**Product**
A precision gear reducer for industrial robot joints. It sits between the robot's servo motor and its arm, and carries the arm on its own bearings.

**Who needs it**
A maker of robots for 6 to 20 kg payloads, for base and shoulder joints. Units go to the assembly line and, as spares, to the field. Each must arrive assembled, greased and set, ready to bolt in.

**Volume**
6,000 a year.

**Performance**
- Ratio 121.
- 412 N m rated at 15 rpm output; 1,029 N m at start and stop, in both directions.
- Tilting moment 1,670 N m together with 5,200 N thrust. An emergency stop can double the tilting moment.
- Backlash at the output: at most 1 arc minute.
- Wind-up: at most 5 arc minutes at rated torque.
- Efficiency: at least 70 per cent, so that a 1 kW motor is enough.
- Life: at least 5,000 hours at rated torque and speed.

**Size and mass**
- At most 210 mm across and 140 mm long, including whatever sits on the motor shaft.
- At most 10.5 kg with grease.

**Must fit**
- Robot frame and motor flange: 160 mm bores for h7 spigots on both sides; sixteen M8 screws on a 175 mm circle.
- Arm: six M14 screws on an 85 mm circle, at 50, 90, 130, 230, 270 and 310 degrees; a 30 mm spigot, 10 mm long.
- Motor: shaft 19 x 40 mm with a 6 mm key and an M6 centre thread. The motor has its own brake and encoder.
- Cables run outside the joint.

**Surroundings**
- Factory air at 0 to 40 °C, with dust and coolant mist; the case may reach 60 °C.
- Any mounting attitude, without grease leaks.
- Grease can be renewed with the joint in place. The arm may have an access hole.

The designer's answer:

**What the joint asks**

At 15 rpm and 412 N m the output gives 647 W. At 70 per cent efficiency the motor supplies 925 W, just inside 1 kW. One arc minute at 60 mm radius is only 0.017 mm, so backlash decides the gearing. Tilt decides the main bearings.

**Where the ratio of 121 comes from**

| Option | Result at the brief's limits |
|---|---|
| Two planetary stages | The last mesh, at about 60 mm radius, may have 0.017 mm of play. Ordinary cut gears need about 0.05 mm, or 3 arc minutes. Loses. |
| Strain wave gear | Fits, but all the torque twists a thin flexible cup. At 412 N m I expect about 5 arc minutes of wind-up, which leaves no margin. Loses. |
| One cycloid stage | About 120 pins on a 128 mm circle have a pitch of 3.4 mm, so pins under 3 mm. Its cranks turn at motor speed, three times as fast. Loses. |
| Spur stage 3:1, then cycloid stage with 40 pins | 1 + 40 x 36 / 12 = 121. Chosen. |

The spur stage comes first, where its play is divided by 40. Each gear's teeth are 0.05 mm thin: 0.1 / 27 mm is 12.7 arc minutes at the crank and 0.3 at the output.

**Two discs, two cranks, six posts**

A single disc would push on the cranks with an unbalanced 412 / 0.0507 = 8.1 kN that turns with them. Two discs half a turn apart cancel this, apart from a small couple. With 39 lobes, an odd number, the same piece turned half round serves as the second disc.

Three cranks would lower the bearing load by a third. But 36 mm bores at 36 mm radius each cover 60 degrees, which leaves room for one 24 mm window between neighbours, so three posts. Two cranks leave room for six posts, in line with the arm's six screws.

The posts join the carrier's halves through the discs. They have 2 mm around them; the orbit takes 1.3 and leaves 0.7 mm.

**Pins and lobes**

Forty 6 mm pins lie loose in half-round grooves. At peak torque the most loaded one takes about 4 x 515 / (0.81 x 39 x 0.064) = 1.0 kN. On 9.3 mm of lobe that is roughly 1.1 GPa, so the discs are case-hardened and ground. Pins are picked in classes of 0.002 mm to set the mesh. The outer bearing rings overlap their ends and keep them in.

**Carrying the arm**

Two rows of 34 balls, 9.5 mm on a 130 mm circle, stand back to back at 40 degrees. Their load lines meet the axis 34 + 2 x 65 x tan 40° = 143 mm apart; face to face, it would be 75 mm.

Bought bearings with a 120 mm bore are typically 150 mm outside and 16 mm wide. Under the 160 mm spigot they leave 5 mm of wall, and 2.6 mm behind the O-ring groove. I grind the inner raceways on the carrier instead. The outer rings are then 146 x 11 mm, and 4.6 mm remains.

In an emergency stop the worst ball takes 5 x 23.4 / (34 x cos 40°) = 4.5 kN from tilt, and 4.9 kN with thrust and preload. About 5 x 15 x 9.5² = 6.8 kN is allowed. The 128 mm shoulders carry the inner raceways round to 76 degrees, for when the contact angle climbs.

**Crank bearings**

Torque puts 412 / (4 x 0.036) = 2.9 kN on each tapered bearing. With the discs' couple and the preload I estimate 3.34 kN. At 600 rpm a 17 kN bearing gives (17 / 3.34)^(10/3) = 227 million turns, or 6,300 hours. A plain 14.6 kN one gives 3,800, so the high-capacity form is specified.

**Torque through the train**

| Place | Needed at peak | Available |
|---|---|---|
| Pinion | 1,029 / 121 / 0.8 = 10.6 N m | Tooth force 590 N on 7 mm of face: about 160 MPa at the root, some 260 with the notch; a carburised tooth bears about 600 in both directions |
| Crank neck, 11 mm | 15.9 N m | 61 MPa shear and 55 MPa bending from the tooth force make 119 MPa; doubled for the notch, about 240, against a yield of about 590 |
| Cover to posts | 515 / 0.0425 = 12.1 kN round the axis; tilt adds up to 23.4 kN across it | Four M10 at about 32 kN each, friction 0.12: 15.4 kN, enough for the torque alone. With tilt, both forces add up at one of the two taper pins, which must take at least (12.1 + 23.4 - 15.4) / 2 = 10 kN. The pins' shear and seat pressure, and the clamp left once the balls push on the cover, have to be worked out before release |

**Materials and processes at 6,000 a year**

The volume pays for a casting pattern, forging dies, a mould and blanking dies.

| Piece | Material | Process | What it asks of the shape |
|---|---|---|---|
| Housing | Ductile iron | Sand cast, turned, drilled, grooves broached, seats ground | Grooves open at both ends |
| Output flange, carrier cover | Steel C45 | Forged, turned, milled, raceways induction-hardened, ground as a pair | Pinned together before grinding |
| Cycloid disc | 16MnCr5 | Forged, turned, milled, case-hardened, ground | Relief in each lobe root for the wheel |
| Crankshaft | 16MnCr5 | Forged, turned, hobbed, case-hardened, ground | Necks where hob and wheels run out |
| Outer ring | 100Cr6 | Forged, turned, hardened, ground | Thick face ground last |
| Ball cage | PA6-GF30 | Injection moulded | Pockets split on a cone |
| Planet gear, input pinion | 16MnCr5 | Turned from bar, broached (the pinion's keyway slotted), hobbed, case-hardened, ground | Run-out behind the pinion's teeth |
| Thrust washer, shim | Spring steel | Blanked | Flat rings |

An aluminium housing would be lighter. At 60 °C, though, its 146 mm seats grow 146 x 11e-6 x 40 = 0.064 mm more than the steel rings, and the press fit is 0.04 mm.

Balls, pins, roller sets, tapered bearings, circlips, screws, taper pins, seals, caps and the drain plug are bought.

**Grease and cables**

A lip seal closes the output side, and an O-ring the motor flange. Three caps close the output face's bores. New grease enters at the motor flange; the old leaves through a plugged M10 x 1 drain, 24 mm from the axis. The arm needs a hole there. There are no cables or hoses; the pinion fills the axis.

**Assembly and service**

1. Snap the balls into their cages. Build the disc pack: cranks, roller sets, discs, washers, bearing cones.
2. Press the lower ring into the housing and the lower cups into the output flange. Lay in a ball row and lower the housing on.
3. Lower in the disc pack and slide in the 40 pins. Press in the upper ring, then add the second ball row and the cover.
4. Drive the taper pins and tighten the screws.
5. Press the upper cups to their preload; fit shims and circlips, then the planets.
6. Fit seal, caps, plug and O-ring, and fill in the grease. The pinion goes on the motor shaft and enters last.

The taper pins have pulling threads, so the carrier can be opened again. Its halves must stay together.

**Check against the brief**

| Target | Verdict |
|---|---|
| 6,000 a year | Processes chosen for it; not costed |
| Ratio 121 | Met |
| 412 / 1,029 N m | To be tested; for torque alone, the places worked out above hold |
| Tilt and thrust | Static ball load met, 4.9 of 6.8 kN; life under tilt to be tested; the joint between cover and posts is open until its pins are worked out, then to be tested |
| Backlash 1 arc minute | 0.8 calculated (pins 0.4, roller sets 0.1, spur stage 0.3); to be tested on each unit |
| Wind-up 5 arc minutes | Estimate 3.8; to be tested |
| Efficiency 70 per cent | Estimate 80; to be tested |
| 5,000 hours | Crank bearings 6,300, roller sets about 6,800 by estimate; to be tested |
| 210 x 140 mm | Met: 190 x 125.5 mm with the pinion |
| 10.5 kg | Met: 9.3 kg; even a housing bore full of grease, 0.89 litres, would add under 0.9 kg |
| Robot, arm and motor interfaces | Met: two 160 mm h7 spigots, sixteen M8 holes on 175 mm; six M14 on 85 mm at the arm's angles, a 30 mm bore free for 10 mm; a 19 mm bore with 6 mm keyway and M6 screw hole |
| Ready to bolt in | Partly met: assembled, greased and set, but the open motor side still needs a transit cover, and the robot maker fits the pinion to the motor with an M6 screw of his own |
| 0 to 40 °C, case at 60 °C, dust, mist, any attitude | To be tested |
| Grease renewed in place | To be tested; needs a drain hole in the arm and an inlet in the robot's motor flange, which the robot maker has yet to agree to |

**Weak spots**

- Backlash and preload depend on graded pins, picked shims and match-ground rings. Worn parts cannot simply be exchanged.
- The seal land's lead-in is 4 mm on the diameter, where DIN 3760 asks for 7, so the lip needs care in fitting. This stays open: it takes a tapered fitting sleeve, not yet designed.
- The pinion has no bearing of its own, so the motor shaft's run-out reaches the mesh.
- The pin grooves are broached, not ground.

design.py (build123d, millimetres) builds the pieces and their assembly, and ends with product, the parts list, where each made piece names the folder of its shop programs. Its other words: bodies: what moves as one, the first standing still; joins: how the copies of a body hold; joints: a tree, each at 0 in the pose drawn; flexible: thin and springy; loops: pins that close a linkage; couples: gears, screws, belts and cables; order: each copy with the way it comes from, and how far; show: about six seconds of the product at work; stands: false if it is held, hung or bolted down; mounted: what a wall, door or bench holds; hosted: borne by the machine named in part_of; part_of: the larger machine; carries: the load of its use; yearly: how many are made in a year; spec: the ratings, loads, sizes and flows of such a product. Part 1 of 2:

FILE: design.py
"""RV reducer, size 40E: a spur stage and a cycloid stage, ratio 121, 412 N m rated."""
from math import acos, cos, degrees, hypot, pi, radians, sin, sqrt, tan

from build123d import *


# Backlash at the output is 0.8 arc minutes: 0.4 at the pins, 0.1 in the roller sets, 0.3 in the spur stage, none in the preloaded bearings

# Cycloid stage
PIN_COUNT = 40
LOBES = PIN_COUNT - 1
PIN_CIRCLE_D = 128
PIN_D = 6  # picked in classes of 0.002 to set the mesh
GROOVE_PLAY = 0.002  # round a pin
PIN_LENGTH = 19.8  # DIN 5402 roller
ECCENTRICITY = 1.3
LOBE_EQUIDISTANT = -0.003  # with the shift and the grooves' play, 0.003 at the driving flanks and 0.006 at the tips
LOBE_SHIFT = -0.008
LOBE_RELIEF_D = 5  # in each root, where the wheel that grinds the flanks runs out
LOBE_RELIEF_DEPTH = 0.6
CRANK_RADIUS = 36
BAND_WIDTH = 20
CENTRE_HOLE_D = 30
CHAMFER = 0.5
EDGE_BREAK = 0.3
ROOT_RADIUS = 0.8
RELIEF_WIDTH = 2
RELIEF_DEPTH = 0.3

# Main bearings: two angular contact rows, back to back
BALL_D = 9.5
BALL_COUNT = 34
BALL_CIRCLE_D = 130
CONTACT_ANGLE = 40
RACE_RADIUS = 4.95
BALL_INSET = 7  # from the grooved band to the ball centres
RING_D = 146
RING_PRESS = 0.04
RING_SHRINK = 0.85 * RING_PRESS  # the raceway is ground this much larger, and closes as the ring is pressed in
RING_PRELOAD = 0.011  # axially in each row once pressed in, 3.6 kN; set on the upper ring's thick face
RING_WIDTH = 11
RING_SHOULDER_D = 130  # the thick face is also the ring pins' end stop
RACE_SHOULDER_D = 128  # keeps the balls' contact on the raceway in an emergency stop
CAGE_HEIGHT = 12.6
CAGE_DEPTH = 8  # radially, over both rims
CAGE_RIM_LAND = 1  # on the large rim, for the gate
CAGE_WAIST = 3.5  # leaves the pockets a mouth of 9.2 for the balls to snap through
CAGE_KNEE = 1  # where the bars begin to thin, from the ball centres
CAGE_BAR_TIP = 0.3
CAGE_CONE = 15
BALL_ENTRY = 30  # the slope on which a ball goes in from outside
POCKET_D = 9.8
POCKET_DRAFT = 1

# Housing
HOUSING_LIFT = 1  # the output face stands proud of the housing
HOUSING_HEIGHT = 56
SPIGOT_D = 160  # h7
SPIGOT_LENGTH = 23.5
SPIGOT_RELIEF_WIDTH = 3
SPIGOT_UNDERCUT_WIDTH = 2
SPIGOT_UNDERCUT_DEPTH = 0.1
FLANGE_D = 190
FLANGE_THICKNESS = 22.5
SEAL_BORE_D = 155
SEAL_BORE_DEPTH = 10
SEAL_BORE_LEAD = 1.5  # long, for the seal's rubber skin
SEAL_BORE_LEAD_ANGLE = 20
BAND_START = 25
BAND_BORE_D = 127.6
BOLT_CIRCLE_D = 175
BOLT_COUNT = 16
BOLT_HOLE_D = 9  # ISO 273 for M8
JACK_THREAD_D = 8  # the second jacking thread lies opposite the first
INDEX_HOLE_ANGLE = 360 / BOLT_COUNT
ORING_BORE = 155  # seals the robot's motor flange
ORING_CORD = 3
ORING_GROOVE_WIDTH = 4
ORING_GROOVE_DEPTH = 2.4
ORING_LAND = 3

# Carrier: flange and cover are screwed together, then pinned and ground as one, and stay a pair
FLANGE_HEIGHT = HOUSING_LIFT + BAND_START
SEAL_LAND_D = 135  # hardened and plunge-ground
SEAL_LAND_HEIGHT = 12
SEAL_LEAD_D = 131  # the cone begins inside the seal's free lip
SEAL_LEAD_ANGLE = 30
COVER_THICKNESS = 19
COVER_SHOULDER_HEIGHT = 13
COVER_RIM_D = 122
FACE_RECESS_D = 110
FACE_RECESS_DEPTH = 0.5
POST_CIRCLE_D = 85
POST_SPREAD = 40
POST_CLEARANCE = 2  # all round in the disc's window
POST_ROOT_RADIUS = 1
SCREW_D = 10  # ISO 4762 M10 x 20, grade 12.9, tightened to 65 N m with locking compound
SCREW_LENGTH = 20
SCREW_HEAD_D = 16
SCREW_SOCKET = 8
SCREW_SOCKET_DEPTH = 5.5
SCREW_CHAMFER = 0.8
SCREW_TAP_DRILL = 8.5
SCREW_HOLE_D = 11
COUNTERBORE_D = 17.5
COUNTERBORE_DEPTH = 12.5
SCREW_THREAD_DEPTH = 16.5
SCREW_DRILL_DEPTH = 19
DOWEL_D = 10  # ISO 8736 taper pin with a pulling thread, at its small end
DOWEL_TAPER = 1 / 50
DOWEL_DRIVE = 1  # driven this far past its first grip
DOWEL_LENGTH = 26
DOWEL_THREAD_D = 6
DOWEL_THREAD_DEPTH = 10
DOWEL_SINK = 4.5
DOWEL_MOUTH_D = 11.5
DOWEL_HOLE_DEPTH = 16  # 4 past the pin's tip, so that the thinnest pin still draws tight
DOWEL_DRILL_D = 9.8
DOWEL_DRILL_DEPTH = 17
OUTPUT_THREAD_D = 14  # six M14 for the robot's arm
OUTPUT_THREAD_DEPTH = 17
OUTPUT_TAP_DRILL = 12
OUTPUT_DRILL_DEPTH = 20.5
DRILL_POINT = 140

# Grease drain in the output face: new grease goes in at the robot's motor flange and leaves here
DRAIN_RADIUS = 24
DRAIN_THREAD_D = 10  # pipe plug DIN 906, M10 x 1; its taper is drawn straight
DRAIN_PITCH = 1
DRAIN_THREAD_DEPTH = 12
DRAIN_CHANNEL_WIDTH = 8  # from the centre hole, under the lower disc
DRAIN_CHANNEL_DEPTH = 4
PLUG_LENGTH = 8
PLUG_SOCKET = 5
PLUG_SOCKET_DEPTH = 4
PLUG_SINK = 1

# Cycloid discs
DISC_THICKNESS = 9.9
DISC_RECESS_D = 114
DISC_RECESS_DEPTH = 0.3
DISC_BORE_D = 36
ROUND_WINDOW_D = 24
FLAT_WINDOW_D = 25
WINDOW_FLAT = 11.3  # from the window's centre
WINDOW_FLAT_TILT = 10
WINDOW_CORNER = 7

# Crankshafts and their bearings
ECCENTRIC_D = 26
THROW_NECK_D = 22
THROW_NECK_WIDTH = 1.2
COLLAR_D = 18
JOURNAL_D = 15
JOURNAL_PRESS = 0.015
JOURNAL_RELIEF_WIDTH = 1.2
JOURNAL_LEAD = 1  # the upper journal's lead-in, in which the spline's hob runs out
SPLINE_D = 14  # teeth after JIS D 2001, 14 x 12 x 1, a tight fit on the flanks
SPLINE_LENGTH = 12  # at full depth
SPLINE_NECK_D = 11
SPLINE_TEETH = 12
SPLINE_MODULE = 1
SPLINE_SHIFT = 0.8
HUB_MAJOR_D = 14.2
HUB_MINOR_D = 12
CRANK_LENGTH = 62
CENTRE_MOUTH_D = 4.25  # DIN 332, A 2 x 4.25
CENTRE_PILOT_D = 2
CENTRE_DEPTH = 4
CENTRE_ANGLE = 60
ROLLER_PLAY = 0.001  # each set is picked for its bore and eccentric, to give 0 to 0.002
ROLLER_D = (DISC_BORE_D - ECCENTRIC_D - ROLLER_PLAY) / 2
ROLLER_LENGTH = 8.5  # 6,800 hours at the rated torque and 15 rpm
ROLLER_COUNT = 14
ROLLER_CAGE_WIDTH = 9.8
ROLLER_CAGE_DEPTH = 3
WASHER_D = 34
WASHER_BORE_D = COLLAR_D + 0.2
WASHER_THICKNESS = 1
CUP_D = 35  # bearing 30202, 15 x 35 x 11.75
CUP_PRESS = 0.015  # in N6 bores, so that a reversing torque cannot shift the cups
CUP_BORE_D = CUP_D - CUP_PRESS
CUP_ABUTMENT_D = 30  # bore of the shoulder behind the lower cup and of the shim behind the upper
CRANK_PRELOAD = 0.03  # axially over a crank's two bearings, 1.2 kN
CUP_WIDTH = 10
CONE_WIDTH = 11
TAPER_WIDTH = 11.75
SHIM_THICKNESS = 0.8  # with both bearings at their least width; picked from 0.25 to 1.05 in steps of 0.01, to fill the gap once the cup is pressed to its preload
BORE_CLIP_GROOVE_D = 37  # DIN 472, 35 x 1.5
BORE_CLIP_THICKNESS = 1.5
SHAFT_CLIP_GROOVE_D = 13.4  # DIN 471, 14 x 1
SHAFT_CLIP_THICKNESS = 1
CLIP_PLAY = 0.1

# Spur stage
MODULE = 1.5
PRESSURE_ANGLE = 20
PINION_TEETH = 12
PLANET_TEETH = 36
PINION_SHIFT = 0.3  # the planets have as much the other way
BACKLASH = 0.05  # off each gear's teeth, 0.3 arc minutes at the output
PLANET_WIDTH = 7
PLANET_GAP = 1  # above the cover
PLANET_RECESS_D = 34  # a ring groove in the upper face
PLANET_BOSS_D = 22
PLANET_RECESS_DEPTH = 1
PLANET_RECESS_RADIUS = 0.5
PINION_LENGTH = 60
PINION_WIDTH = 8
PINION_NECK_D = 15
PINION_NECK_LENGTH = 11  # with the 45 degree cone above it, room for the hob to run out
PINION_HUB_D = 32
PINION_NECK_RADIUS = 2
MOTOR_SHAFT_D = 19  # H6, for the 19 x 40 shaft end (IEC 60072) of a 1 kW servo
MOTOR_SHAFT_DEPTH = 30  # the shaft's end seats on the floor
KEY_WIDTH = 6  # DIN 6885, 6 x 6 x 32
KEYWAY_DEPTH = 2.8
KEY_RELIEF_D = 25.6
KEY_RELIEF_WIDTH = 3
MOTOR_SCREW_HOLE_D = 6.6  # ISO 273 for M6

# Lip seal, a slim size in form AS of DIN 3760, from its back
SEAL_WIDTH = 8
SEAL_PRESS = 0.35  # in the rubber skin of its steel case
SEAL_WALL = 2
SEAL_LIP_HEIGHT = 5.5
SEAL_LIP_LENGTH = 7
SEAL_LIP_THICKNESS = 2.4
SEAL_LIP_PRESS = 0.2
DUST_LIP_HEIGHT = 1
GARTER_D = 2

# Sealing caps, which keep the grease behind the output face's three bores; each stops on a shoulder, and the robot's arm backs it
CAP_WIDTH = 7
CAP_WALL = 1.5
CAP_PRESS = 0.25  # a fifth of the 0.6 rubber skin on each side; skin and steel are drawn as one
CRANK_CAP_SINK = 1
CENTRE_CAP_SINK = 10  # leaves the pilot bore free for the arm's spigot
CENTRE_RIB_D = 26
CENTRE_RIB_WIDTH = 3
PILOT_RELIEF_WIDTH = 1.2

# Inside of the bearing 30202 in its high-capacity form, from the cone's large face
CUP_ANGLE = 13
CUP_MOUTH_D = 32.4
TAPER_ROLLER_ANGLE = 2
TAPER_ROLLER_D = 5
TAPER_ROLLER_LENGTH = 7.5
TAPER_ROLLER_COUNT = 14
TAPER_ROLLER_START = 2.8
CONE_LARGE_RIB_D = 25
CONE_SMALL_RIB_D = 21.4
TAPER_CAGE_THICKNESS = 0.7
TAPER_CAGE_WIDTH = 9.5

# Heights above the output face
BAND_BOTTOM = FLANGE_HEIGHT
BAND_TOP = BAND_BOTTOM + BAND_WIDTH
BAND_MIDDLE = BAND_BOTTOM + BAND_WIDTH / 2
THROW_WIDTH = BAND_WIDTH / 2
COVER_TOP = BAND_TOP + COVER_THICKNESS
DOWEL_TOP = COVER_TOP - FACE_RECESS_DEPTH - DOWEL_SINK
JOURNAL_LENGTH = WASHER_THICKNESS + CONE_WIDTH
CRANK_BOTTOM = BAND_BOTTOM - JOURNAL_LENGTH
LOWER_CUP_SEAT = BAND_BOTTOM - WASHER_THICKNESS - TAPER_WIDTH
UPPER_CUP_SEAT = BAND_TOP + WASHER_THICKNESS + TAPER_WIDTH - CRANK_PRELOAD
CRANK_CAP_SEAT = CRANK_CAP_SINK + CAP_WIDTH
CENTRE_CAP_SEAT = CENTRE_CAP_SINK + CAP_WIDTH
SEAL_LEAD_HEIGHT = (SEAL_LAND_D - SEAL_LEAD_D) / 2 / tan(radians(SEAL_LEAD_ANGLE))
PLANET_BOTTOM = COVER_TOP + PLANET_GAP
PINION_BOTTOM = PLANET_BOTTOM - (PINION_WIDTH - PLANET_WIDTH) / 2
ORING_HEIGHT = HOUSING_HEIGHT - ORING_LAND - ORING_GROOVE_WIDTH / 2
BORE_CLIP_GROOVE_WIDTH = BORE_CLIP_THICKNESS + CLIP_PLAY
SHAFT_CLIP_GROOVE_WIDTH = SHAFT_CLIP_THICKNESS + CLIP_PLAY
COVER_GROOVE = UPPER_CUP_SEAT + SHIM_THICKNESS - CLIP_PLAY - BAND_TOP
CRANK_GROOVES = [PLANET_BOTTOM - SHAFT_CLIP_GROOVE_WIDTH - CRANK_BOTTOM, PLANET_BOTTOM + PLANET_WIDTH - CRANK_BOTTOM]

# Gear sizes and ratios
PINION_TIP_D = MODULE * (PINION_TEETH + 2 + 2 * PINION_SHIFT)
PLANET_TIP_D = MODULE * (PLANET_TEETH + 2 - 2 * PINION_SHIFT)
PINION_ANGLE = 180 / PINION_TEETH + degrees(BACKLASH / (MODULE * PINION_TEETH / 2))  # its driving flanks lie against the planets
SPUR_RATIO = PLANET_TEETH / PINION_TEETH
RATIO = 1 + PIN_COUNT * SPUR_RATIO
CAGE_RATIO = (1 - BALL_D * cos(radians(CONTACT_ANGLE)) / BALL_CIRCLE_D) / 2

# Ratings, in N m and N
RATED_TORQUE = 412
PEAK_TORQUE = 1029
RATED_THRUST = 5200
RATED_TILT = 1670
TILT_ARM = 200  # mm from the middle of the main bearings
EFFICIENCY = 0.8
RATED_INPUT_TORQUE = RATED_TORQUE / RATIO / EFFICIENCY

ON_BASE = (Align.CENTER, Align.CENTER, Align.MIN)
UNDER_TOP = (Align.CENTER, Align.CENTER, Align.MAX)


def polar(radius, angle):
    return radius * cos(radians(angle)), radius * sin(radians(angle))


# Patterns
CRANK_PLACES = [(CRANK_RADIUS, 0), (-CRANK_RADIUS, 0)]
DOWEL_ANGLES = [90, 270]
SCREW_ANGLES = [angle + side * POST_SPREAD for angle in DOWEL_ANGLES for side in (-1, 1)]
DOWEL_PLACES = [polar(POST_CIRCLE_D / 2, angle) for angle in DOWEL_ANGLES]
SCREW_PLACES = [polar(POST_CIRCLE_D / 2, angle) for angle in SCREW_ANGLES]
FLAT_ANGLES = [angle + 180 - side * WINDOW_FLAT_TILT for angle in DOWEL_ANGLES for side in (-1, 1)]
DRAIN_PLACE = (0, DRAIN_RADIUS)
BOLT_PLACES = [polar(BOLT_CIRCLE_D / 2, (k + 0.5) * 360 / BOLT_COUNT) for k in range(BOLT_COUNT)] + [polar(BOLT_CIRCLE_D / 2, INDEX_HOLE_ANGLE)]
JACK_PLACES = [polar(BOLT_CIRCLE_D / 2, angle) for angle in (0, 180)]
PIN_PLACES = [polar(PIN_CIRCLE_D / 2, k * 360 / PIN_COUNT) for k in range(PIN_COUNT)]
BALL_ANGLES = [k * 360 / BALL_COUNT for k in range(BALL_COUNT)]
BALL_PLACES = [polar(BALL_CIRCLE_D / 2, angle) for angle in BALL_ANGLES]

# The raceways' arcs lie off the ball centre along the line of contact; their starts and ends count from the grooved band
RACE_OFFSET_R, RACE_OFFSET_Z = polar(RACE_RADIUS - BALL_D / 2, CONTACT_ANGLE)
INNER_RACE_R = BALL_CIRCLE_D / 2 + RACE_OFFSET_R - RACE_RADIUS
OUTER_RACE_R = (BALL_CIRCLE_D + RING_SHRINK) / 2 - RACE_OFFSET_R + RACE_RADIUS
INNER_RACE_START = BALL_INSET - RACE_OFFSET_Z
OUTER_RACE_START = BALL_INSET + RACE_OFFSET_Z + RING_PRELOAD
INNER_RACE_END = INNER_RACE_START + sqrt(RACE_RADIUS**2 - (INNER_RACE_R + RACE_RADIUS - RACE_SHOULDER_D / 2) ** 2)
OUTER_RACE_END = OUTER_RACE_START - sqrt(RACE_RADIUS**2 - (RING_SHOULDER_D / 2 - OUTER_RACE_R + RACE_RADIUS) ** 2)


def lobe_point(share, offset=0):
    """A point of the disc's outline, or of its equidistant; share counts lobes from the root on +x."""
    turn = 2 * pi * share / LOBES
    radius = PIN_CIRCLE_D / 2 + LOBE_SHIFT
    x = radius * cos(turn) - ECCENTRICITY * cos(PIN_COUNT * turn)
    y = radius * sin(turn) - ECCENTRICITY * sin(PIN_COUNT * turn)
    nx = radius * cos(turn) - ECCENTRICITY * PIN_COUNT * cos(PIN_COUNT * turn)
    ny = radius * sin(turn) - ECCENTRICITY * PIN_COUNT * sin(PIN_COUNT * turn)
    inward = (PIN_D / 2 + LOBE_EQUIDISTANT - offset) / hypot(nx, ny)
    return x - inward * nx, y - inward * ny


LOBE_RELIEF_R = lobe_point(0)[0] - LOBE_RELIEF_DEPTH + LOBE_RELIEF_D / 2


def dowel_seat(height):
    """The radius of the taper pins' holes at this height above the output face."""
    return (DOWEL_D + (height - DOWEL_TOP + DOWEL_LENGTH - DOWEL_DRIVE) * DOWEL_TAPER) / 2


def tooth_flank(module, teeth, shift, tip_d, thinning, root_d=None):
    """Radius and angle of points up one involute flank of the tooth on +x."""
    pressure = radians(PRESSURE_ANGLE)
    base = module * teeth / 2 * cos(pressure)
    root = root_d / 2 if root_d else module * (teeth / 2 + shift - 1.25)
    half = (pi / 2 + 2 * shift * tan(pressure) - thinning / module) / teeth + tan(pressure) - pressure
    radii = [root + (tip_d / 2 - root) * k / 6 for k in range(7)]
    rolls = [acos(min(base / radius, 1)) for radius in radii]
    return [(radius, degrees(half - tan(roll) + roll)) for radius, roll in zip(radii, rolls)]


def toothed(teeth, flank):
    """The outline of a gear or spline with a tooth on +x."""
    (root, foot), (tip, land) = flank[0], flank[-1]
    pitch = 360 / teeth
    with BuildSketch(mode=Mode.PRIVATE) as outline:
        with BuildLine():
            for k in range(teeth):
                middle = k * pitch
                Spline([polar(radius, middle - angle) for radius, angle in flank])
                ThreePointArc(polar(tip, middle - land), polar(tip, middle), polar(tip, middle + land))
                Spline([polar(radius, middle + angle) for radius, angle in flank])
                ThreePointArc(polar(root, middle + foot), polar(root, middle + pitch / 2), polar(root, middle + pitch - foot))
        make_face()
    return outline.sketch


def windows(inset=0):
    """The discs' six windows; with an inset, the carrier's posts that pass through them."""
    with BuildSketch(mode=Mode.PRIVATE) as flatted:
        Circle(FLAT_WINDOW_D / 2 - inset)
        with Locations((WINDOW_FLAT - inset, 0)):
            Rectangle(FLAT_WINDOW_D, FLAT_WINDOW_D, align=(Align.MIN, Align.CENTER), mode=Mode.SUBTRACT)
        fillet(flatted.vertices().group_by(Axis.X)[-1], WINDOW_CORNER - inset)
    with BuildSketch(mode=Mode.PRIVATE) as pattern:
        with Locations(DOWEL_PLACES):
            Circle(ROUND_WINDOW_D / 2 - inset)
        with Locations([Location(place, angle) for place, angle in zip(SCREW_PLACES, FLAT_ANGLES)]):
            add(flatted.sketch)
    return pattern.sketch


def drilled(diameter, depth, drill_d=None, drill_depth=None, taper=0):
    """A blind hole down from z = 0, with a chamfered mouth and the drill's point; a tapped or ground one has its drill's size below."""
    drill_d, drill_depth = drill_d or diameter, drill_depth or depth
    steps = [((diameter - taper * depth) / 2, -depth), (drill_d / 2, -depth)] if drill_depth > depth else []
    point = drill_d / 2 / tan(radians(DRILL_POINT / 2))
    with BuildPart(mode=Mode.PRIVATE) as hole:
        with BuildSketch(Plane.XZ):
            Polygon((0, 0), (diameter / 2 + CHAMFER, 0), ((diameter - taper * CHAMFER) / 2, -CHAMFER), *steps, (drill_d / 2, -drill_depth), (0, -drill_depth - point), align=None)
        revolve()
    return hole.part


def bored(diameter, bottom, top, lead=CHAMFER):
    """A through hole between two faces, chamfered at both."""
    with BuildPart(mode=Mode.PRIVATE) as hole:
        with BuildSketch(Plane.XZ):
            Polygon((0, bottom), (diameter / 2 + lead, bottom), (diameter / 2, bottom + lead), (diameter / 2, top - lead), (diameter / 2 + lead, top), (0, top), align=None)
        revolve()
    return hole.part


def seated(diameter, depth):
    """A flat-bottomed seat down from z = 0, with a chamfered mouth."""
    with BuildPart(mode=Mode.PRIVATE) as hole:
        with BuildSketch(Plane.XZ):
            Polygon((0, 0), (0, -depth), (diameter / 2, -depth), (diameter / 2, -CHAMFER), (diameter / 2 + CHAMFER, 0), align=None)
        revolve()
    return hole.part


def corners(sketch, *points):
    """The vertices of a sketch at these points."""
    return [sketch.vertices().sort_by_distance((*point, 0))[0] for point in points]


def make_housing():
    flange_top = SPIGOT_LENGTH + FLANGE_THICKNESS
    band_top = BAND_START + BAND_WIDTH
    spigot, flange, seat, seal, band = SPIGOT_D / 2, FLANGE_D / 2, RING_D / 2, SEAL_BORE_D / 2, BAND_BORE_D / 2
    seal_mouth = seal + SEAL_BORE_LEAD * tan(radians(SEAL_BORE_LEAD_ANGLE))
    groove = (PIN_D + GROOVE_PLAY) / 2
    with BuildPart() as housing:
        with BuildSketch(Plane.XZ) as section:
            Polygon((seal_mouth, 0), (spigot, 0), (spigot, SPIGOT_LENGTH), (flange, SPIGOT_LENGTH), (flange, flange_top), (spigot, flange_top),
                    (spigot, HOUSING_HEIGHT), (seat, HOUSING_HEIGHT), (seat, band_top), (band, band_top), (band, BAND_START),
                    (seat, BAND_START), (seat, SEAL_BORE_DEPTH), (seal, SEAL_BORE_DEPTH), (seal, SEAL_BORE_LEAD), align=None)
            chamfer(corners(section, (spigot, 0), (flange, SPIGOT_LENGTH), (flange, flange_top), (spigot, HOUSING_HEIGHT),
                            (seat, HOUSING_HEIGHT), (seat, SEAL_BORE_DEPTH)), CHAMFER)
            chamfer(corners(section, (band, band_top), (band, BAND_START)), EDGE_BREAK)
            # The relief at the spigot's root runs on into the flange's face
            Polygon((spigot - RELIEF_DEPTH, SPIGOT_LENGTH - SPIGOT_RELIEF_WIDTH), (spigot + SPIGOT_UNDERCUT_WIDTH, SPIGOT_LENGTH - SPIGOT_RELIEF_WIDTH),
                    (spigot + SPIGOT_UNDERCUT_WIDTH, SPIGOT_LENGTH), (spigot - RELIEF_DEPTH, SPIGOT_LENGTH + SPIGOT_UNDERCUT_DEPTH), align=None, mode=Mode.SUBTRACT)
            # Reliefs at the bearing seats, without their undercut in the face
            with Locations((seat, BAND_START - RELIEF_WIDTH / 2), (seat, band_top + RELIEF_WIDTH / 2)):
                Rectangle(2 * RELIEF_DEPTH, RELIEF_WIDTH, mode=Mode.SUBTRACT)
            with Locations((spigot, ORING_HEIGHT)):
                Rectangle(2 * ORING_GROOVE_DEPTH, ORING_GROOVE_WIDTH, mode=Mode.SUBTRACT)
        revolve()
        # All grooves are sized by one broach, not form-ground, and the bearing seats are ground true to them
        with BuildSketch(Plane.XY.offset(BAND_START)):
            with Locations(PIN_PLACES):
                Circle(groove)
        extrude(amount=BAND_WIDTH, mode=Mode.SUBTRACT)
        # The pins go in from the motor side
        with Locations([(*place, band_top) for place in PIN_PLACES]):
            Cone(groove - CHAMFER, groove + CHAMFER, 2 * CHAMFER, align=UNDER_TOP, mode=Mode.SUBTRACT)
        with BuildSketch(Plane.XY.offset(SPIGOT_LENGTH)):
            with Locations(BOLT_PLACES):
                Circle(BOLT_HOLE_D / 2)
            with Locations(JACK_PLACES):
                Circle(JACK_THREAD_D / 2)
        extrude(amount=FLANGE_THICKNESS, mode=Mode.SUBTRACT)
        mouths = housing.faces().filter_by(Plane.XY).filter_by_position(Axis.Z, SPIGOT_LENGTH - CHAMFER, SPIGOT_LENGTH + CHAMFER).edges()
        chamfer([edge for edge in mouths if edge.radius < BOLT_HOLE_D], EDGE_BREAK)
    return housing.part


def make_output_flange():
    land, shoulder = SEAL_LAND_D / 2, RACE_SHOULDER_D / 2
    race_start, race_end = (INNER_RACE_R, FLANGE_HEIGHT - INNER_RACE_START), (shoulder, FLANGE_HEIGHT - INNER_RACE_END)
    with BuildPart(mode=Mode.PRIVATE) as centre_bore:
        add(bored(CENTRE_HOLE_D, 0, FLANGE_HEIGHT))
        with Locations((0, 0, CENTRE_CAP_SEAT)):
            Cylinder(CENTRE_HOLE_D, CENTRE_RIB_WIDTH, align=ON_BASE, mode=Mode.SUBTRACT)
            Cylinder(CENTRE_RIB_D / 2, CENTRE_RIB_WIDTH, align=ON_BASE)
            Cylinder(CENTRE_HOLE_D / 2 + RELIEF_DEPTH, PILOT_RELIEF_WIDTH, align=UNDER_TOP)
    # A shoulder in each crank bore carries the bearing's cup above and stops the sealing cap below
    with BuildPart(mode=Mode.PRIVATE) as crank_bore:
        add(seated(CUP_D, CRANK_CAP_SEAT), rotation=(180, 0, 0))
        Cylinder(CUP_ABUTMENT_D / 2, FLANGE_HEIGHT, align=ON_BASE)
        with Locations((0, 0, FLANGE_HEIGHT)):
            add(seated(CUP_BORE_D, FLANGE_HEIGHT - LOWER_CUP_SEAT))
        with Locations((0, 0, LOWER_CUP_SEAT)):
            Cylinder(CUP_D / 2 + RELIEF_DEPTH, BORE_CLIP_GROOVE_WIDTH, align=ON_BASE)
    with BuildPart(mode=Mode.PRIVATE) as drain:
        with BuildSketch(Plane.XY.offset(FLANGE_HEIGHT)):
            SlotCenterPoint((0, DRAIN_RADIUS / 2), DRAIN_PLACE, DRAIN_CHANNEL_WIDTH)
        extrude(amount=-DRAIN_CHANNEL_DEPTH)
        fillet(drain.edges().group_by(Axis.Z)[0], POST_ROOT_RADIUS)
        with Locations(DRAIN_PLACE):
            Cylinder((DRAIN_THREAD_D - DRAIN_PITCH) / 2, FLANGE_HEIGHT, align=ON_BASE)
            add(seated(DRAIN_THREAD_D, DRAIN_THREAD_DEPTH), rotation=(180, 0, 0))
    with BuildPart() as flange:
        with BuildSketch(Plane.XZ) as section:
            with BuildLine():
                Polyline(race_start, (INNER_RACE_R, FLANGE_HEIGHT), (0, FLANGE_HEIGHT), (0, 0), (SEAL_LEAD_D / 2, 0), (land, SEAL_LEAD_HEIGHT),
                         (land, SEAL_LAND_HEIGHT), (shoulder, SEAL_LAND_HEIGHT), race_end)
                RadiusArc(race_end, race_start, RACE_RADIUS)
            make_face()
            chamfer(corners(section, (INNER_RACE_R, FLANGE_HEIGHT), (land, SEAL_LAND_HEIGHT)), CHAMFER)
            fillet(corners(section, (shoulder, SEAL_LAND_HEIGHT)), ROOT_RADIUS)
        revolve()
        # Six posts carry the cover
        extrude(Pos(Z=FLANGE_HEIGHT) * windows(POST_CLEARANCE), amount=BAND_WIDTH, dir=(0, 0, 1))
        chamfer(flange.edges().group_by(Axis.Z)[-1], CHAMFER)
        floor = flange.faces().filter_by(Plane.XY).sort_by_distance((0, 0, FLANGE_HEIGHT))[0]
        fillet(floor.inner_wires().edges(), POST_ROOT_RADIUS)
        add([centre_bore.part, drain.part], mode=Mode.SUBTRACT)
        with Locations(CRANK_PLACES):
            add(crank_bore.part, mode=Mode.SUBTRACT)
        screw_hole = drilled(SCREW_D, SCREW_THREAD_DEPTH, SCREW_TAP_DRILL, SCREW_DRILL_DEPTH)
        dowel_hole = drilled(2 * dowel_seat(BAND_TOP), DOWEL_HOLE_DEPTH, DOWEL_DRILL_D, DOWEL_DRILL_DEPTH, DOWEL_TAPER)
        output_hole = drilled(OUTPUT_THREAD_D, OUTPUT_THREAD_DEPTH, OUTPUT_TAP_DRILL, OUTPUT_DRILL_DEPTH)
        with Locations([(*place, BAND_TOP) for place in SCREW_PLACES]):
            add(screw_hole, mode=Mode.SUBTRACT)
        with Locations([(*place, BAND_TOP) for place in DOWEL_PLACES]):
            add(dowel_hole, mode=Mode.SUBTRACT)
        with Locations(SCREW_PLACES + DOWEL_PLACES):
            add(output_hole, rotation=(180, 0, 0), mode=Mode.SUBTRACT)
    return flange.part


def make_carrier_cover():
    rim, recess, shoulder = COVER_RIM_D / 2, FACE_RECESS_D / 2, RACE_SHOULDER_D / 2
    face = COVER_THICKNESS - FACE_RECESS_DEPTH
    race_start, race_end = (INNER_RACE_R, INNER_RACE_START), (shoulder, INNER_RACE_END)
    with BuildPart() as cover:
        with BuildSketch(Plane.XZ) as section:
            with BuildLine():
                Polyline(race_end, (shoulder, COVER_SHOULDER_HEIGHT), (rim, COVER_SHOULDER_HEIGHT), (rim, COVER_THICKNESS), (recess, COVER_THICKNESS),
                         (recess, face), (0, face), (0, 0), (INNER_RACE_R, 0), race_start)
                RadiusArc(race_start, race_end, RACE_RADIUS)
            make_face()
            chamfer(corners(section, (INNER_RACE_R, 0), (rim, COVER_THICKNESS)), CHAMFER)
            fillet(corners(section, (rim, COVER_SHOULDER_HEIGHT)), ROOT_RADIUS)
        revolve()
        add(bored(CENTRE_HOLE_D, 0, face), mode=Mode.SUBTRACT)
        cup_bore = bored(CUP_BORE_D, 0, face)
        with Locations(CRANK_PLACES):
            add(cup_bore, mode=Mode.SUBTRACT)
            with Locations((0, 0, COVER_GROOVE)):
                Cylinder(BORE_CLIP_GROOVE_D / 2, BORE_CLIP_GROOVE_WIDTH, align=ON_BASE, mode=Mode.SUBTRACT)
        with Locations([(*place, face) for place in SCREW_PLACES]):
            CounterBoreHole(SCREW_HOLE_D / 2, COUNTERBORE_D / 2, COUNTERBORE_DEPTH - FACE_RECESS_DEPTH)
            Cone(COUNTERBORE_D / 2, COUNTERBORE_D / 2 + CHAMFER, CHAMFER, align=UNDER_TOP, mode=Mode.SUBTRACT)
        with Locations([(*place, face) for place in DOWEL_PLACES]):
            Hole(DOWEL_MOUTH_D / 2, DOWEL_SINK)
            Cone(DOWEL_MOUTH_D / 2, DOWEL_MOUTH_D / 2 + CHAMFER, CHAMFER, align=UNDER_TOP, mode=Mode.SUBTRACT)
        with Locations(DOWEL_PLACES):
            Cone(dowel_seat(BAND_TOP), dowel_seat(DOWEL_TOP), DOWEL_TOP - BAND_TOP, align=ON_BASE, mode=Mode.SUBTRACT)
    return cover.part


def make_cycloid_disc():
    """Its flanks are ground after hardening, from the crank bores, together with its twin's."""
    shares = [k / 24 - 0.13 * sin(pi * k / 12) for k in range(25)]
    with BuildPart() as disc:
        with BuildSketch():
            with BuildLine():
                for lobe in range(LOBES):
                    Spline([lobe_point(lobe + share) for share in shares])
            make_face()
            with PolarLocations(LOBE_RELIEF_R, LOBES):
                Circle(LOBE_RELIEF_D / 2, mode=Mode.SUBTRACT)
        extrude(amount=DISC_THICKNESS)
        chamfer(disc.faces().filter_by(Plane.XY).edges(), EDGE_BREAK)  # leads the ring pins in
        extrude(windows(), amount=DISC_THICKNESS, dir=(0, 0, 1), mode=Mode.SUBTRACT)
        # Only the rim is ground
        with Locations((0, 0, 0), (0, 0, DISC_THICKNESS)):
            Cylinder(DISC_RECESS_D / 2, 2 * DISC_RECESS_DEPTH, mode=Mode.SUBTRACT)
        add(bored(CENTRE_HOLE_D, DISC_RECESS_DEPTH, DISC_THICKNESS - DISC_RECESS_DEPTH), mode=Mode.SUBTRACT)
        crank_bore = bored(DISC_BORE_D, DISC_RECESS_DEPTH, DISC_THICKNESS - DISC_RECESS_DEPTH, EDGE_BREAK)
        with Locations(CRANK_PLACES):
            add(crank_bore, mode=Mode.SUBTRACT)
    return disc.part


def make_crankshaft():
    throws_top = JOURNAL_LENGTH + BAND_WIDTH
    journal_top = throws_top + JOURNAL_LENGTH
    journal, spline_start = (JOURNAL_D + JOURNAL_PRESS) / 2, CRANK_LENGTH - SPLINE_LENGTH
    mouth, pilot = CENTRE_MOUTH_D / 2, CENTRE_PILOT_D / 2
    centre_hole = [(0, 0), (mouth, 0), (pilot, (mouth - pilot) / tan(radians(CENTRE_ANGLE / 2))), (pilot, CENTRE_DEPTH), (0, CENTRE_DEPTH + pilot / tan(radians(DRILL_POINT / 2)))]
    spline = toothed(SPLINE_TEETH, tooth_flank(SPLINE_MODULE, SPLINE_TEETH, SPLINE_SHIFT, SPLINE_D, 0))
    with BuildPart(mode=Mode.PRIVATE) as splined:
        with Locations((0, 0, spline_start)):
            Cylinder(SPLINE_D / 2 + CHAMFER, SPLINE_LENGTH, align=ON_BASE)
        chamfer(splined.edges().sort_by(Axis.Z)[-1], EDGE_BREAK + CHAMFER)
        extrude(spline, amount=CRANK_LENGTH, dir=(0, 0, 1), mode=Mode.INTERSECT)
    with BuildPart() as crank:
        Cylinder(journal, journal_top, align=ON_BASE)
        chamfer(crank.edges().sort_by(Axis.Z)[0], CHAMFER)
        chamfer(crank.edges().sort_by(Axis.Z)[-1], CHAMFER, JOURNAL_LEAD, reference=crank.faces().sort_by(Axis.Z)[-1])
        with Locations((0, 0, JOURNAL_LENGTH - WASHER_THICKNESS)):
            Cylinder(COLLAR_D / 2, BAND_WIDTH + 2 * WASHER_THICKNESS, align=ON_BASE)
        with Locations((0, 0, JOURNAL_LENGTH + THROW_WIDTH)):
            Cylinder(THROW_NECK_D / 2, THROW_NECK_WIDTH)
        with Locations((ECCENTRICITY, 0, JOURNAL_LENGTH), (-ECCENTRICITY, 0, JOURNAL_LENGTH + THROW_WIDTH + THROW_NECK_WIDTH / 2)):
            Cylinder(ECCENTRIC_D / 2, THROW_WIDTH - THROW_NECK_WIDTH / 2, align=ON_BASE)
        rims = crank.edges().filter_by(GeomType.CIRCLE).group_by(SortBy.RADIUS)[-1].sort_by(Axis.Z)
        chamfer([rims[0], rims[-1]], EDGE_BREAK)
        with Locations((0, 0, journal_top)):
            Cylinder(SPLINE_NECK_D / 2, spline_start - journal_top, align=ON_BASE)
        add(splined.part)
        with BuildSketch(Plane.XZ):
            with Locations([(SHAFT_CLIP_GROOVE_D / 2, height) for height in CRANK_GROOVES]):
                Rectangle(journal, SHAFT_CLIP_GROOVE_WIDTH, align=(Align.MIN, Align.MIN))
            with Locations([(journal - RELIEF_DEPTH, height) for height in (CONE_WIDTH - JOURNAL_RELIEF_WIDTH, throws_top + WASHER_THICKNESS)]):
                Rectangle(journal, JOURNAL_RELIEF_WIDTH, align=(Align.MIN, Align.MIN))
            Polygon(*centre_hole, align=None)
            Polygon(*[(r, CRANK_LENGTH - depth) for r, depth in reversed(centre_hole)], align=None)
        revolve(mode=Mode.SUBTRACT)
    return crank.part


def make_outer_ring():
    """As ground, before it is pressed in. Its thick side, which lies against the grooved band, is at z = 0."""
    outside, shoulder = (RING_D + RING_PRESS) / 2, RING_SHOULDER_D / 2
    race_start, race_end = (OUTER_RACE_R, OUTER_RACE_START), (shoulder, OUTER_RACE_END)
    with BuildPart() as ring:
        with BuildSketch(Plane.XZ) as section:
            with BuildLine():
                Polyline(race_end, (shoulder, 0), (outside, 0), (outside, RING_WIDTH), (OUTER_RACE_R, RING_WIDTH), race_start)
                RadiusArc(race_start, race_end, RACE_RADIUS)
            make_face()
            chamfer(corners(section, (outside, 0), (outside, RING_WIDTH), (OUTER_RACE_R, RING_WIDTH)), CHAMFER)
            chamfer(corners(section, (shoulder, 0)), EDGE_BREAK)
        revolve()
    return ring.part


def make_ball_cage():
    """The ball centres lie at z = 0 and the small rim above. Each pocket opens upward outside the ball circle and downward inside it, so that two mould halves form it."""
    pitch, half = BALL_CIRCLE_D / 2, CAGE_HEIGHT / 2
    lean = half * tan(radians(CAGE_CONE))
    with BuildPart(mode=Mode.PRIVATE) as pocket:
        with BuildSketch(Plane.XZ):
            with BuildLine():
                tangent = polar(POCKET_D / 2, -POCKET_DRAFT)
                Polyline(tangent, (tangent[0] + CAGE_HEIGHT * tan(radians(POCKET_DRAFT)), tangent[1] + CAGE_HEIGHT), (0, tangent[1] + CAGE_HEIGHT), (0, -POCKET_D / 2))
                RadiusArc((0, -POCKET_D / 2), tangent, -POCKET_D / 2)
            make_face()
        revolve()
    with BuildPart(mode=Mode.PRIVATE) as large_rim:
        with BuildSketch(Plane.XZ):
            Polygon((pitch + lean, -half), (pitch + CAGE_DEPTH / 2, -half), (pitch + CAGE_DEPTH / 2 - CAGE_RIM_LAND * tan(radians(POCKET_DRAFT)), CAGE_RIM_LAND - half),
                    (pitch + CAGE_WAIST / 2, CAGE_KNEE), (pitch - lean + CAGE_BAR_TIP, half), (pitch - lean, half), align=None)
        revolve()
        with PolarLocations(pitch, BALL_COUNT):
            add(pocket.part, rotation=(0, 0, 180), mode=Mode.SUBTRACT)
    with BuildPart() as cage:
        with BuildSketch(Plane.XZ):
            Polygon((pitch - lean, half), (pitch - CAGE_DEPTH / 2, half), (pitch - CAGE_WAIST / 2, -CAGE_KNEE), (pitch + lean - CAGE_BAR_TIP, -half), (pitch + lean, -half), align=None)
        revolve()
        with PolarLocations(pitch, BALL_COUNT):
            add(pocket.part, rotation=(180, 0, 0), mode=Mode.SUBTRACT)
        add(large_rim.part)
    return cage.part


def spline_hole():
    return toothed(SPLINE_TEETH, tooth_flank(SPLINE_MODULE, SPLINE_TEETH, SPLINE_SHIFT, HUB_MAJOR_D, 0, HUB_MINOR_D))


def make_planet_gear():
    teeth = toothed(PLANET_TEETH, tooth_flank(MODULE, PLANET_TEETH, -PINION_SHIFT, PLANET_TIP_D, BACKLASH))
    bore = bored(HUB_MINOR_D - CLIP_PLAY, 0, PLANET_WIDTH)
    with BuildPart() as planet:
        Cylinder(PLANET_TIP_D / 2 + EDGE_BREAK, PLANET_WIDTH, align=ON_BASE)
        chamfer(planet.edges().filter_by(GeomType.CIRCLE), CHAMFER + EDGE_BREAK)
        extrude(teeth, amount=PLANET_WIDTH, dir=(0, 0, 1), mode=Mode.INTERSECT)
        add(bore, mode=Mode.SUBTRACT)
        extrude(spline_hole(), amount=PLANET_WIDTH, dir=(0, 0, 1), mode=Mode.SUBTRACT)
        with BuildSketch(Plane.XZ) as recess:
            with Locations((PLANET_BOSS_D / 2, PLANET_WIDTH)):
                Rectangle((PLANET_RECESS_D - PLANET_BOSS_D) / 2, 2 * PLANET_RECESS_DEPTH, align=(Align.MIN, Align.CENTER))
            fillet(recess.vertices(), PLANET_RECESS_RADIUS)
        revolve(mode=Mode.SUBTRACT)
    return planet.part


def make_input_pinion():
    """It sits on the shaft of the robot's motor, keyed and drawn on by a screw through its middle."""
    neck_top, bore_bottom = PINION_WIDTH + PINION_NECK_LENGTH, PINION_LENGTH - MOTOR_SHAFT_DEPTH
    neck, hub, bore, hole = PINION_NECK_D / 2, PINION_HUB_D / 2, MOTOR_SHAFT_D / 2, MOTOR_SCREW_HOLE_D / 2
    teeth = toothed(PINION_TEETH, tooth_flank(MODULE, PINION_TEETH, PINION_SHIFT, PINION_TIP_D, BACKLASH))
    with BuildPart() as pinion:
        Cylinder(PINION_TIP_D / 2 + EDGE_BREAK, PINION_WIDTH, align=ON_BASE)
        chamfer(pinion.edges().sort_by(Axis.Z)[0], CHAMFER + EDGE_BREAK)
        extrude(teeth, amount=PINION_WIDTH, dir=(0, 0, 1), mode=Mode.INTERSECT)
        with BuildSketch(Plane.XZ) as section:
            Polygon((0, PINION_WIDTH), (neck, PINION_WIDTH), (neck, neck_top), (hub, neck_top + hub - neck), (hub, PINION_LENGTH),
                    (bore, PINION_LENGTH), (bore, bore_bottom), (0, bore_bottom), align=None)
            chamfer(corners(section, (hub, PINION_LENGTH), (bore, PINION_LENGTH)), CHAMFER)
            fillet(corners(section, (neck, neck_top)), PINION_NECK_RADIUS)
        revolve()
        Hole(hole)
        with Locations((0, 0, bore_bottom)):
            Cylinder(KEY_RELIEF_D / 2, KEY_RELIEF_WIDTH, align=ON_BASE, mode=Mode.SUBTRACT)
            Box(bore + KEYWAY_DEPTH, KEY_WIDTH, MOTOR_SHAFT_DEPTH, align=(Align.MIN, Align.CENTER, Align.MIN), mode=Mode.SUBTRACT)
    return pinion.part


def flat_ring(outside_d, bore_d, thickness):
    with BuildPart() as ring:
        with BuildSketch():
            Circle(outside_d / 2)
            Circle(bore_d / 2, mode=Mode.SUBTRACT)
        extrude(amount=thickness)
    return ring.part


def make_thrust_washer():
    return flat_ring(WASHER_D, WASHER_BORE_D, WASHER_THICKNESS)


def make_shim():
    return flat_ring(CUP_D - CLIP_PLAY, CUP_ABUTMENT_D, SHIM_THICKNESS)


def make_ball():
    with BuildPart() as ball:
        Sphere(BALL_D / 2)
    return ball.part


def make_ring_pin():
    with BuildPart() as pin:
        Cylinder(PIN_D / 2, PIN_LENGTH)
        chamfer(pin.edges().filter_by(GeomType.CIRCLE), EDGE_BREAK)
    return pin.part


def make_roller_set():
    pitch = (ECCENTRIC_D + ROLLER_D) / 2
    with BuildPart() as rollers:
        Cylinder(pitch + ROLLER_CAGE_DEPTH / 2, ROLLER_CAGE_WIDTH)
        Cylinder(pitch - ROLLER_CAGE_DEPTH / 2, ROLLER_CAGE_WIDTH, mode=Mode.SUBTRACT)
        with PolarLocations(pitch, ROLLER_COUNT):
            Cylinder(ROLLER_D / 2, ROLLER_LENGTH)
    return rollers.part


def cup_race(z):
    return CUP_MOUTH_D / 2 - (z - TAPER_WIDTH + CUP_WIDTH) * tan(radians(CUP_ANGLE))


def make_bearing_cup():
    with BuildPart() as cup:
        with BuildSketch(Plane.XZ) as section:
            Polygon((CUP_MOUTH_D / 2, TAPER_WIDTH - CUP_WIDTH), (CUP_D / 2, TAPER_WIDTH - CUP_WIDTH), (CUP_D / 2, TAPER_WIDTH), (cup_race(TAPER_WIDTH), TAPER_WIDTH), align=None)
            chamfer(section.vertices().group_by(Axis.X)[-1], CHAMFER)
        revolve()
    return cup.part


def make_bearing_cone():
    """The inner ring with its rollers and their cage."""
    tilt = CUP_ANGLE - TAPER_ROLLER_ANGLE
    across, rise = polar(TAPER_ROLLER_D / 2, tilt)
    small_r = TAPER_ROLLER_D / 2 - TAPER_ROLLER_LENGTH * tan(radians(TAPER_ROLLER_ANGLE))
    roller_r, roller_z = cup_race(TAPER_ROLLER_START) - across, TAPER_ROLLER_START - rise
    race_start = (roller_r - across + CLIP_PLAY, roller_z - rise)
    race_end = (race_start[0] - TAPER_ROLLER_LENGTH * tan(radians(tilt - TAPER_ROLLER_ANGLE)), race_start[1] + TAPER_ROLLER_LENGTH + EDGE_BREAK)
    bore, large_rib, small_rib = JOURNAL_D / 2, CONE_LARGE_RIB_D / 2, CONE_SMALL_RIB_D / 2
    with BuildPart() as cone:
        with BuildSketch(Plane.XZ) as section:
            Polygon((bore, 0), (large_rib, 0), (large_rib, race_start[1]), race_start, race_end, (small_rib, race_end[1]), (small_rib, CONE_WIDTH), (bore, CONE_WIDTH), align=None)
            chamfer(corners(section, (bore, 0), (bore, CONE_WIDTH)), CHAMFER)
        revolve()
        with PolarLocations(roller_r, TAPER_ROLLER_COUNT):
            with Locations(Location((0, 0, roller_z), (0, -tilt, 0))):
                Cone(TAPER_ROLLER_D / 2, small_r, TAPER_ROLLER_LENGTH, align=ON_BASE)
        with BuildSketch(Plane.XZ):
            with Locations(Location((roller_r, roller_z), tilt) * Location((TAPER_CAGE_THICKNESS, TAPER_ROLLER_LENGTH / 2))):
                Rectangle(TAPER_CAGE_THICKNESS, TAPER_CAGE_WIDTH)
        revolve()
    return cone.part


def circlip(seat_d, back_d, offset, lug_circle_d, lug_d, lug_angle, thickness):
    """A tapered ring with two eyes, open toward +x."""
    with BuildPart() as clip:
        with BuildSketch():
            if seat_d > back_d:
                Circle(seat_d / 2)
                with Locations((offset, 0)):
                    Circle(back_d / 2, mode=Mode.SUBTRACT)
            else:
                with Locations((-offset, 0)):
                    Circle(back_d / 2)
                Circle(seat_d / 2, mode=Mode.SUBTRACT)
            Polygon((0, 0), polar(seat_d, -lug_angle), polar(seat_d, lug_angle), align=None, mode=Mode.SUBTRACT)
            with Locations([polar(lug_circle_d / 2, side * lug_angle) for side in (-1, 1)]):
                Circle(lug_d / 2)
                Circle(lug_d / 5, mode=Mode.SUBTRACT)
        extrude(amount=thickness)
    return clip.part


def make_bore_circlip():
    return circlip(BORE_CLIP_GROOVE_D, back_d=31.6, offset=0.7, lug_circle_d=31, lug_d=5.4, lug_angle=24, thickness=BORE_CLIP_THICKNESS)


def make_shaft_circlip():
    return circlip(SHAFT_CLIP_GROOVE_D, back_d=16.8, offset=0.4, lug_circle_d=17.1, lug_d=3.5, lug_angle=17, thickness=SHAFT_CLIP_THICKNESS)


def make_carrier_screw():
    with BuildPart() as screw:
        Cylinder(SCREW_HEAD_D / 2, SCREW_D, align=ON_BASE)
        Cylinder(SCREW_D / 2, SCREW_LENGTH, align=UNDER_TOP)
        ends = screw.edges().filter_by(GeomType.CIRCLE).sort_by(Axis.Z)
        chamfer([ends[0], ends[-1]], SCREW_CHAMFER)
        with BuildSketch(Plane.XY.offset(SCREW_D)):
            RegularPolygon(SCREW_SOCKET / 2, 6, major_radius=False)
        extrude(amount=-SCREW_SOCKET_DEPTH, mode=Mode.SUBTRACT)
    return screw.part

def make_dowel():
    hole = drilled(DOWEL_THREAD_D, DOWEL_THREAD_DEPTH)
    with BuildPart() as dowel:
        Cone(DOWEL_D / 2, (DOWEL_D + DOWEL_TAPER * DOWEL_LENGTH) / 2, DOWEL_LENGTH, align=UNDER_TOP)
        chamfer(dowel.edges().filter_by(GeomType.CIRCLE), CHAMFER)
        add(hole, mode=Mode.SUBTRACT)
    return dowel.part


def make_lip_seal():
    """Its back and dust lip are at z = 0; main lip and garter spring face the grease above."""
    shaft, bore = SEAL_LAND_D / 2, (SEAL_BORE_D + SEAL_PRESS) / 2
    lip_back, lip_middle = shaft + SEAL_LIP_THICKNESS, shaft + SEAL_LIP_THICKNESS / 2
    with BuildPart() as seal:
        with BuildSketch(Plane.XZ) as section:
            Polygon((lip_middle, 0), (bore, 0), (bore, SEAL_WIDTH), (bore - SEAL_WALL, SEAL_WIDTH), (bore - SEAL_WALL, SEAL_WALL), (lip_back, SEAL_WALL),
                    (lip_back, SEAL_LIP_LENGTH), (lip_middle, SEAL_LIP_LENGTH), (shaft - SEAL_LIP_PRESS, SEAL_LIP_HEIGHT), (lip_middle, SEAL_WALL),
                    (shaft, DUST_LIP_HEIGHT), align=None)
            chamfer(corners(section, (bore, SEAL_WIDTH)), CHAMFER)
            with Locations((lip_back + GARTER_D / 4, SEAL_LIP_HEIGHT)):
                Circle(GARTER_D / 2)
        revolve()
    return seal.part


def sealing_cap(bore_d):
    """A rubber-coated steel cup, its closed end at z = 0."""
    outside = (bore_d + CAP_PRESS) / 2
    with BuildPart() as cap:
        Cylinder(outside, CAP_WIDTH, align=ON_BASE)
        chamfer(cap.edges().filter_by(GeomType.CIRCLE), CHAMFER)
        with Locations((0, 0, CAP_WALL)):
            Cylinder(outside - CAP_WALL, CAP_WIDTH, align=ON_BASE, mode=Mode.SUBTRACT)
    return cap.part


def make_crank_cap():
    return sealing_cap(CUP_D)


def make_centre_cap():
    return sealing_cap(CENTRE_HOLE_D)


def make_drain_plug():
    """Its socket opens at z = 0."""
    with BuildPart() as plug:
        Cylinder(DRAIN_THREAD_D / 2, PLUG_LENGTH, align=ON_BASE)
        chamfer(plug.edges().filter_by(GeomType.CIRCLE), CHAMFER)
        with BuildSketch():
            RegularPolygon(PLUG_SOCKET / 2, 6, major_radius=False)
        extrude(amount=PLUG_SOCKET_DEPTH, mode=Mode.SUBTRACT)
    return plug.part


def make_o_ring():
    with BuildPart() as ring:
        Torus((ORING_BORE + ORING_CORD) / 2, ORING_CORD / 2)
    return ring.part


TURNED, INVERTED = (0, 0, 180), (180, 0, 0)
LOWER_BALLS, UPPER_BALLS = BAND_BOTTOM - BALL_INSET, BAND_TOP + BALL_INSET
DISC_FLOAT = (THROW_WIDTH - DISC_THICKNESS) / 2

if __name__ == "__main__":
    disc, crank, outer_ring, cage, planet = make_cycloid_disc(), make_crankshaft(), make_outer_ring(), make_ball_cage(), make_planet_gear()
    ball, ring_pin, roller_set, washer, shim = make_ball(), make_ring_pin(), make_roller_set(), make_thrust_washer(), make_shim()
    cone, cup, bore_clip, shaft_clip = make_bearing_cone(), make_bearing_cup(), make_bore_circlip(), make_shaft_circlip()
    screw, dowel, crank_cap = make_carrier_screw(), make_dowel(), make_crank_cap()
    assembly = Compound(children=[
        Location((0, 0, HOUSING_LIFT)) * make_housing(),  # Housing-1
        Location((0, 0, 0)) * make_output_flange(),  # Output flange-1
        Location((0, 0, BAND_TOP)) * make_carrier_cover(),  # Carrier cover-1
        *[Location((*place, COVER_TOP - COUNTERBORE_DEPTH)) * screw for place in SCREW_PLACES],  # Carrier screw
        *[Location((*place, DOWEL_TOP)) * dowel for place in DOWEL_PLACES],  # Dowel
        Location((0, 0, BAND_BOTTOM), INVERTED) * outer_ring,  # Outer ring-1
        Location((0, 0, BAND_TOP)) * outer_ring,  # Outer ring-2
        Location((0, 0, LOWER_BALLS)) * cage,  # Ball cage-1
        Location((0, 0, UPPER_BALLS), INVERTED) * cage,  # Ball cage-2
        *[Location((*place, height)) * ball for height in (LOWER_BALLS, UPPER_BALLS) for place in BALL_PLACES],  # Ball
        *[Location((*place, BAND_MIDDLE)) * ring_pin for place in PIN_PLACES],  # Ring pin
        Location((ECCENTRICITY, 0, BAND_BOTTOM + DISC_FLOAT)) * disc,  # Cycloid disc-1
        Location((-ECCENTRICITY, 0, BAND_MIDDLE + DISC_FLOAT), TURNED) * disc,  # Cycloid disc-2
        *[Location((*place, CRANK_BOTTOM)) * crank for place in CRANK_PLACES],  # Crankshaft
        *[Location((x + side * ECCENTRICITY, y, BAND_MIDDLE - side * THROW_WIDTH / 2)) * roller_set for side in (1, -1) for x, y in CRANK_PLACES],  # Roller set
        *[Location((*place, height)) * washer for height in (BAND_BOTTOM - WASHER_THICKNESS, BAND_TOP) for place in CRANK_PLACES],  # Thrust washer
        *[Location((*place, BAND_BOTTOM - WASHER_THICKNESS), INVERTED) * cone for place in CRANK_PLACES],  # Bearing cone
        *[Location((*place, BAND_TOP + WASHER_THICKNESS)) * cone for place in CRANK_PLACES],  # Bearing cone
        *[Location((*place, BAND_BOTTOM - WASHER_THICKNESS), INVERTED) * cup for place in CRANK_PLACES],  # Bearing cup
        *[Location((*place, UPPER_CUP_SEAT - TAPER_WIDTH)) * cup for place in CRANK_PLACES],  # Bearing cup
        *[Location((*place, UPPER_CUP_SEAT)) * shim for place in CRANK_PLACES],  # Shim
        *[Location((*place, UPPER_CUP_SEAT + SHIM_THICKNESS)) * bore_clip for place in CRANK_PLACES],  # Bore circlip
        *[Location((*place, PLANET_BOTTOM)) * planet for place in CRANK_PLACES],  # Planet gear
        *[Location((*place, height)) * shaft_clip for height in (PLANET_BOTTOM - SHAFT_CLIP_THICKNESS, PLANET_BOTTOM + PLANET_WIDTH) for place in CRANK_PLACES],  # Shaft circlip
        Location((0, 0, PINION_BOTTOM), (0, 0, PINION_ANGLE)) * make_input_pinion(),  # Input pinion-1
        Location((0, 0, HOUSING_LIFT + SEAL_BORE_DEPTH - SEAL_WIDTH)) * make_lip_seal(),  # Lip seal-1
        *[Location((*place, CRANK_CAP_SINK)) * crank_cap for place in CRANK_PLACES],  # Crank cap
        Location((0, 0, CENTRE_CAP_SINK)) * make_centre_cap(),  # Centre cap-1
        Location((*DRAIN_PLACE, PLUG_SINK)) * make_drain_plug(),  # Drain plug-1
        Location((0, 0, HOUSING_LIFT + ORING_HEIGHT)) * make_o_ring(),  # O-ring-1
    ])


def copies(name, *numbers):
    return [f"{name}-{number}" for number in numbers]


def ball_row(row):
    return copies("Ball", *range(row * BALL_COUNT + 1, (row + 1) * BALL_COUNT + 1))


def crank_body(n):
    return [f"Crankshaft-{n}", f"Planet gear-{n}", *[copy for name in ("Roller set", "Thrust washer", "Bearing cone", "Shaft circlip") for copy in copies(name, n, n + 2)]]


def turn_output(angle, seconds):
    """The motor turns the output to this angle, and the ball rows roll along."""
    return {"move": {"input": angle * RATIO, "lower ball row": angle * CAGE_RATIO, "upper ball row": angle * CAGE_RATIO}, "seconds": seconds, "steady": True}


UP, DOWN = [0, 0, 1], [0, 0, -1]
CAPS = [*copies("Crank cap", 1, 2), "Centre cap-1"]
TAPERED_BEARING = "tapered roller bearing 30202, 15 x 35 x 11.75, high capacity, C 17 kN or more"

# Motor, brake, encoder and cables belong to the robot, so the reducer has no drives of its own.
product = {
    "name": "RV cycloidal reducer, size 40E, ratio 121",
    "yearly": 6000,
    "part_of": "industrial robot joint with its servo motor",
    "stands": False,
    "mounted": ["Housing-1"],
    "pieces": {
        "Housing": {"folder": "housing", "material": "ductile iron", "finish": "steel"},
        "Output flange": {"folder": "output_flange", "material": "steel C45", "finish": "steel"},
        "Carrier cover": {"folder": "carrier_cover", "material": "steel C45", "finish": "steel"},
        "Cycloid disc": {"folder": "cycloid_disc", "material": "case-hardening steel 16MnCr5", "finish": "steel"},
        "Crankshaft": {"folder": "crankshaft", "material": "case-hardening steel 16MnCr5", "finish": "steel"},
        "Outer ring": {"folder": "outer_ring", "material": "bearing steel 100Cr6", "finish": "steel"},
        "Ball cage": {"folder": "ball_cage", "material": "PA6-GF30", "finish": "#6b4a2a plastic"},
        "Planet gear": {"folder": "planet_gear", "material": "case-hardening steel 16MnCr5", "finish": "steel"},
        "Input pinion": {"folder": "input_pinion", "material": "case-hardening steel 16MnCr5", "finish": "steel"},
        "Thrust washer": {"folder": "thrust_washer", "material": "spring steel", "finish": "steel"},
        "Ball": {"bought": "BALL 9.5", "finish": "chrome"},
        "Ring pin": {"bought": "hardened and ground roller DIN 5402, 6 x 19.8, graded", "material": "bearing steel 100Cr6", "finish": "steel"},
        "Roller set": {"bought": "roller and cage bearing K 26 x 36 x 10 for RV cranks, 14 rollers 5 x 8.5, graded", "material": "bearing steel 100Cr6", "finish": "steel"},
        "Bearing cone": {"bought": TAPERED_BEARING, "material": "bearing steel 100Cr6", "finish": "steel"},
        "Bearing cup": {"bought": TAPERED_BEARING, "material": "bearing steel 100Cr6", "finish": "steel"},
        "Shim": {"folder": "shim", "material": "spring steel", "finish": "steel"},
        "Bore circlip": {"bought": "circlip DIN 472, 35 x 1.5", "material": "spring steel", "finish": "blackened steel", "flexible": True},
        "Shaft circlip": {"bought": "circlip DIN 471, 14 x 1", "material": "spring steel", "finish": "blackened steel", "flexible": True},
        "Carrier screw": {"bought": "ISO4762 M10x20", "finish": "blackened steel"},
        "Dowel": {"bought": "taper pin 1:50 with pulling thread ISO 8736, 10 x 26", "material": "steel C45", "finish": "steel"},
        "Lip seal": {"bought": "radial shaft seal with dust lip 135 x 155 x 8, NBR", "material": "rubber NBR", "finish": "black rubber", "grams": 70},
        "Crank cap": {"bought": "sealing cap VK 35 x 7, NBR on steel", "material": "rubber NBR", "finish": "black rubber", "grams": 9},
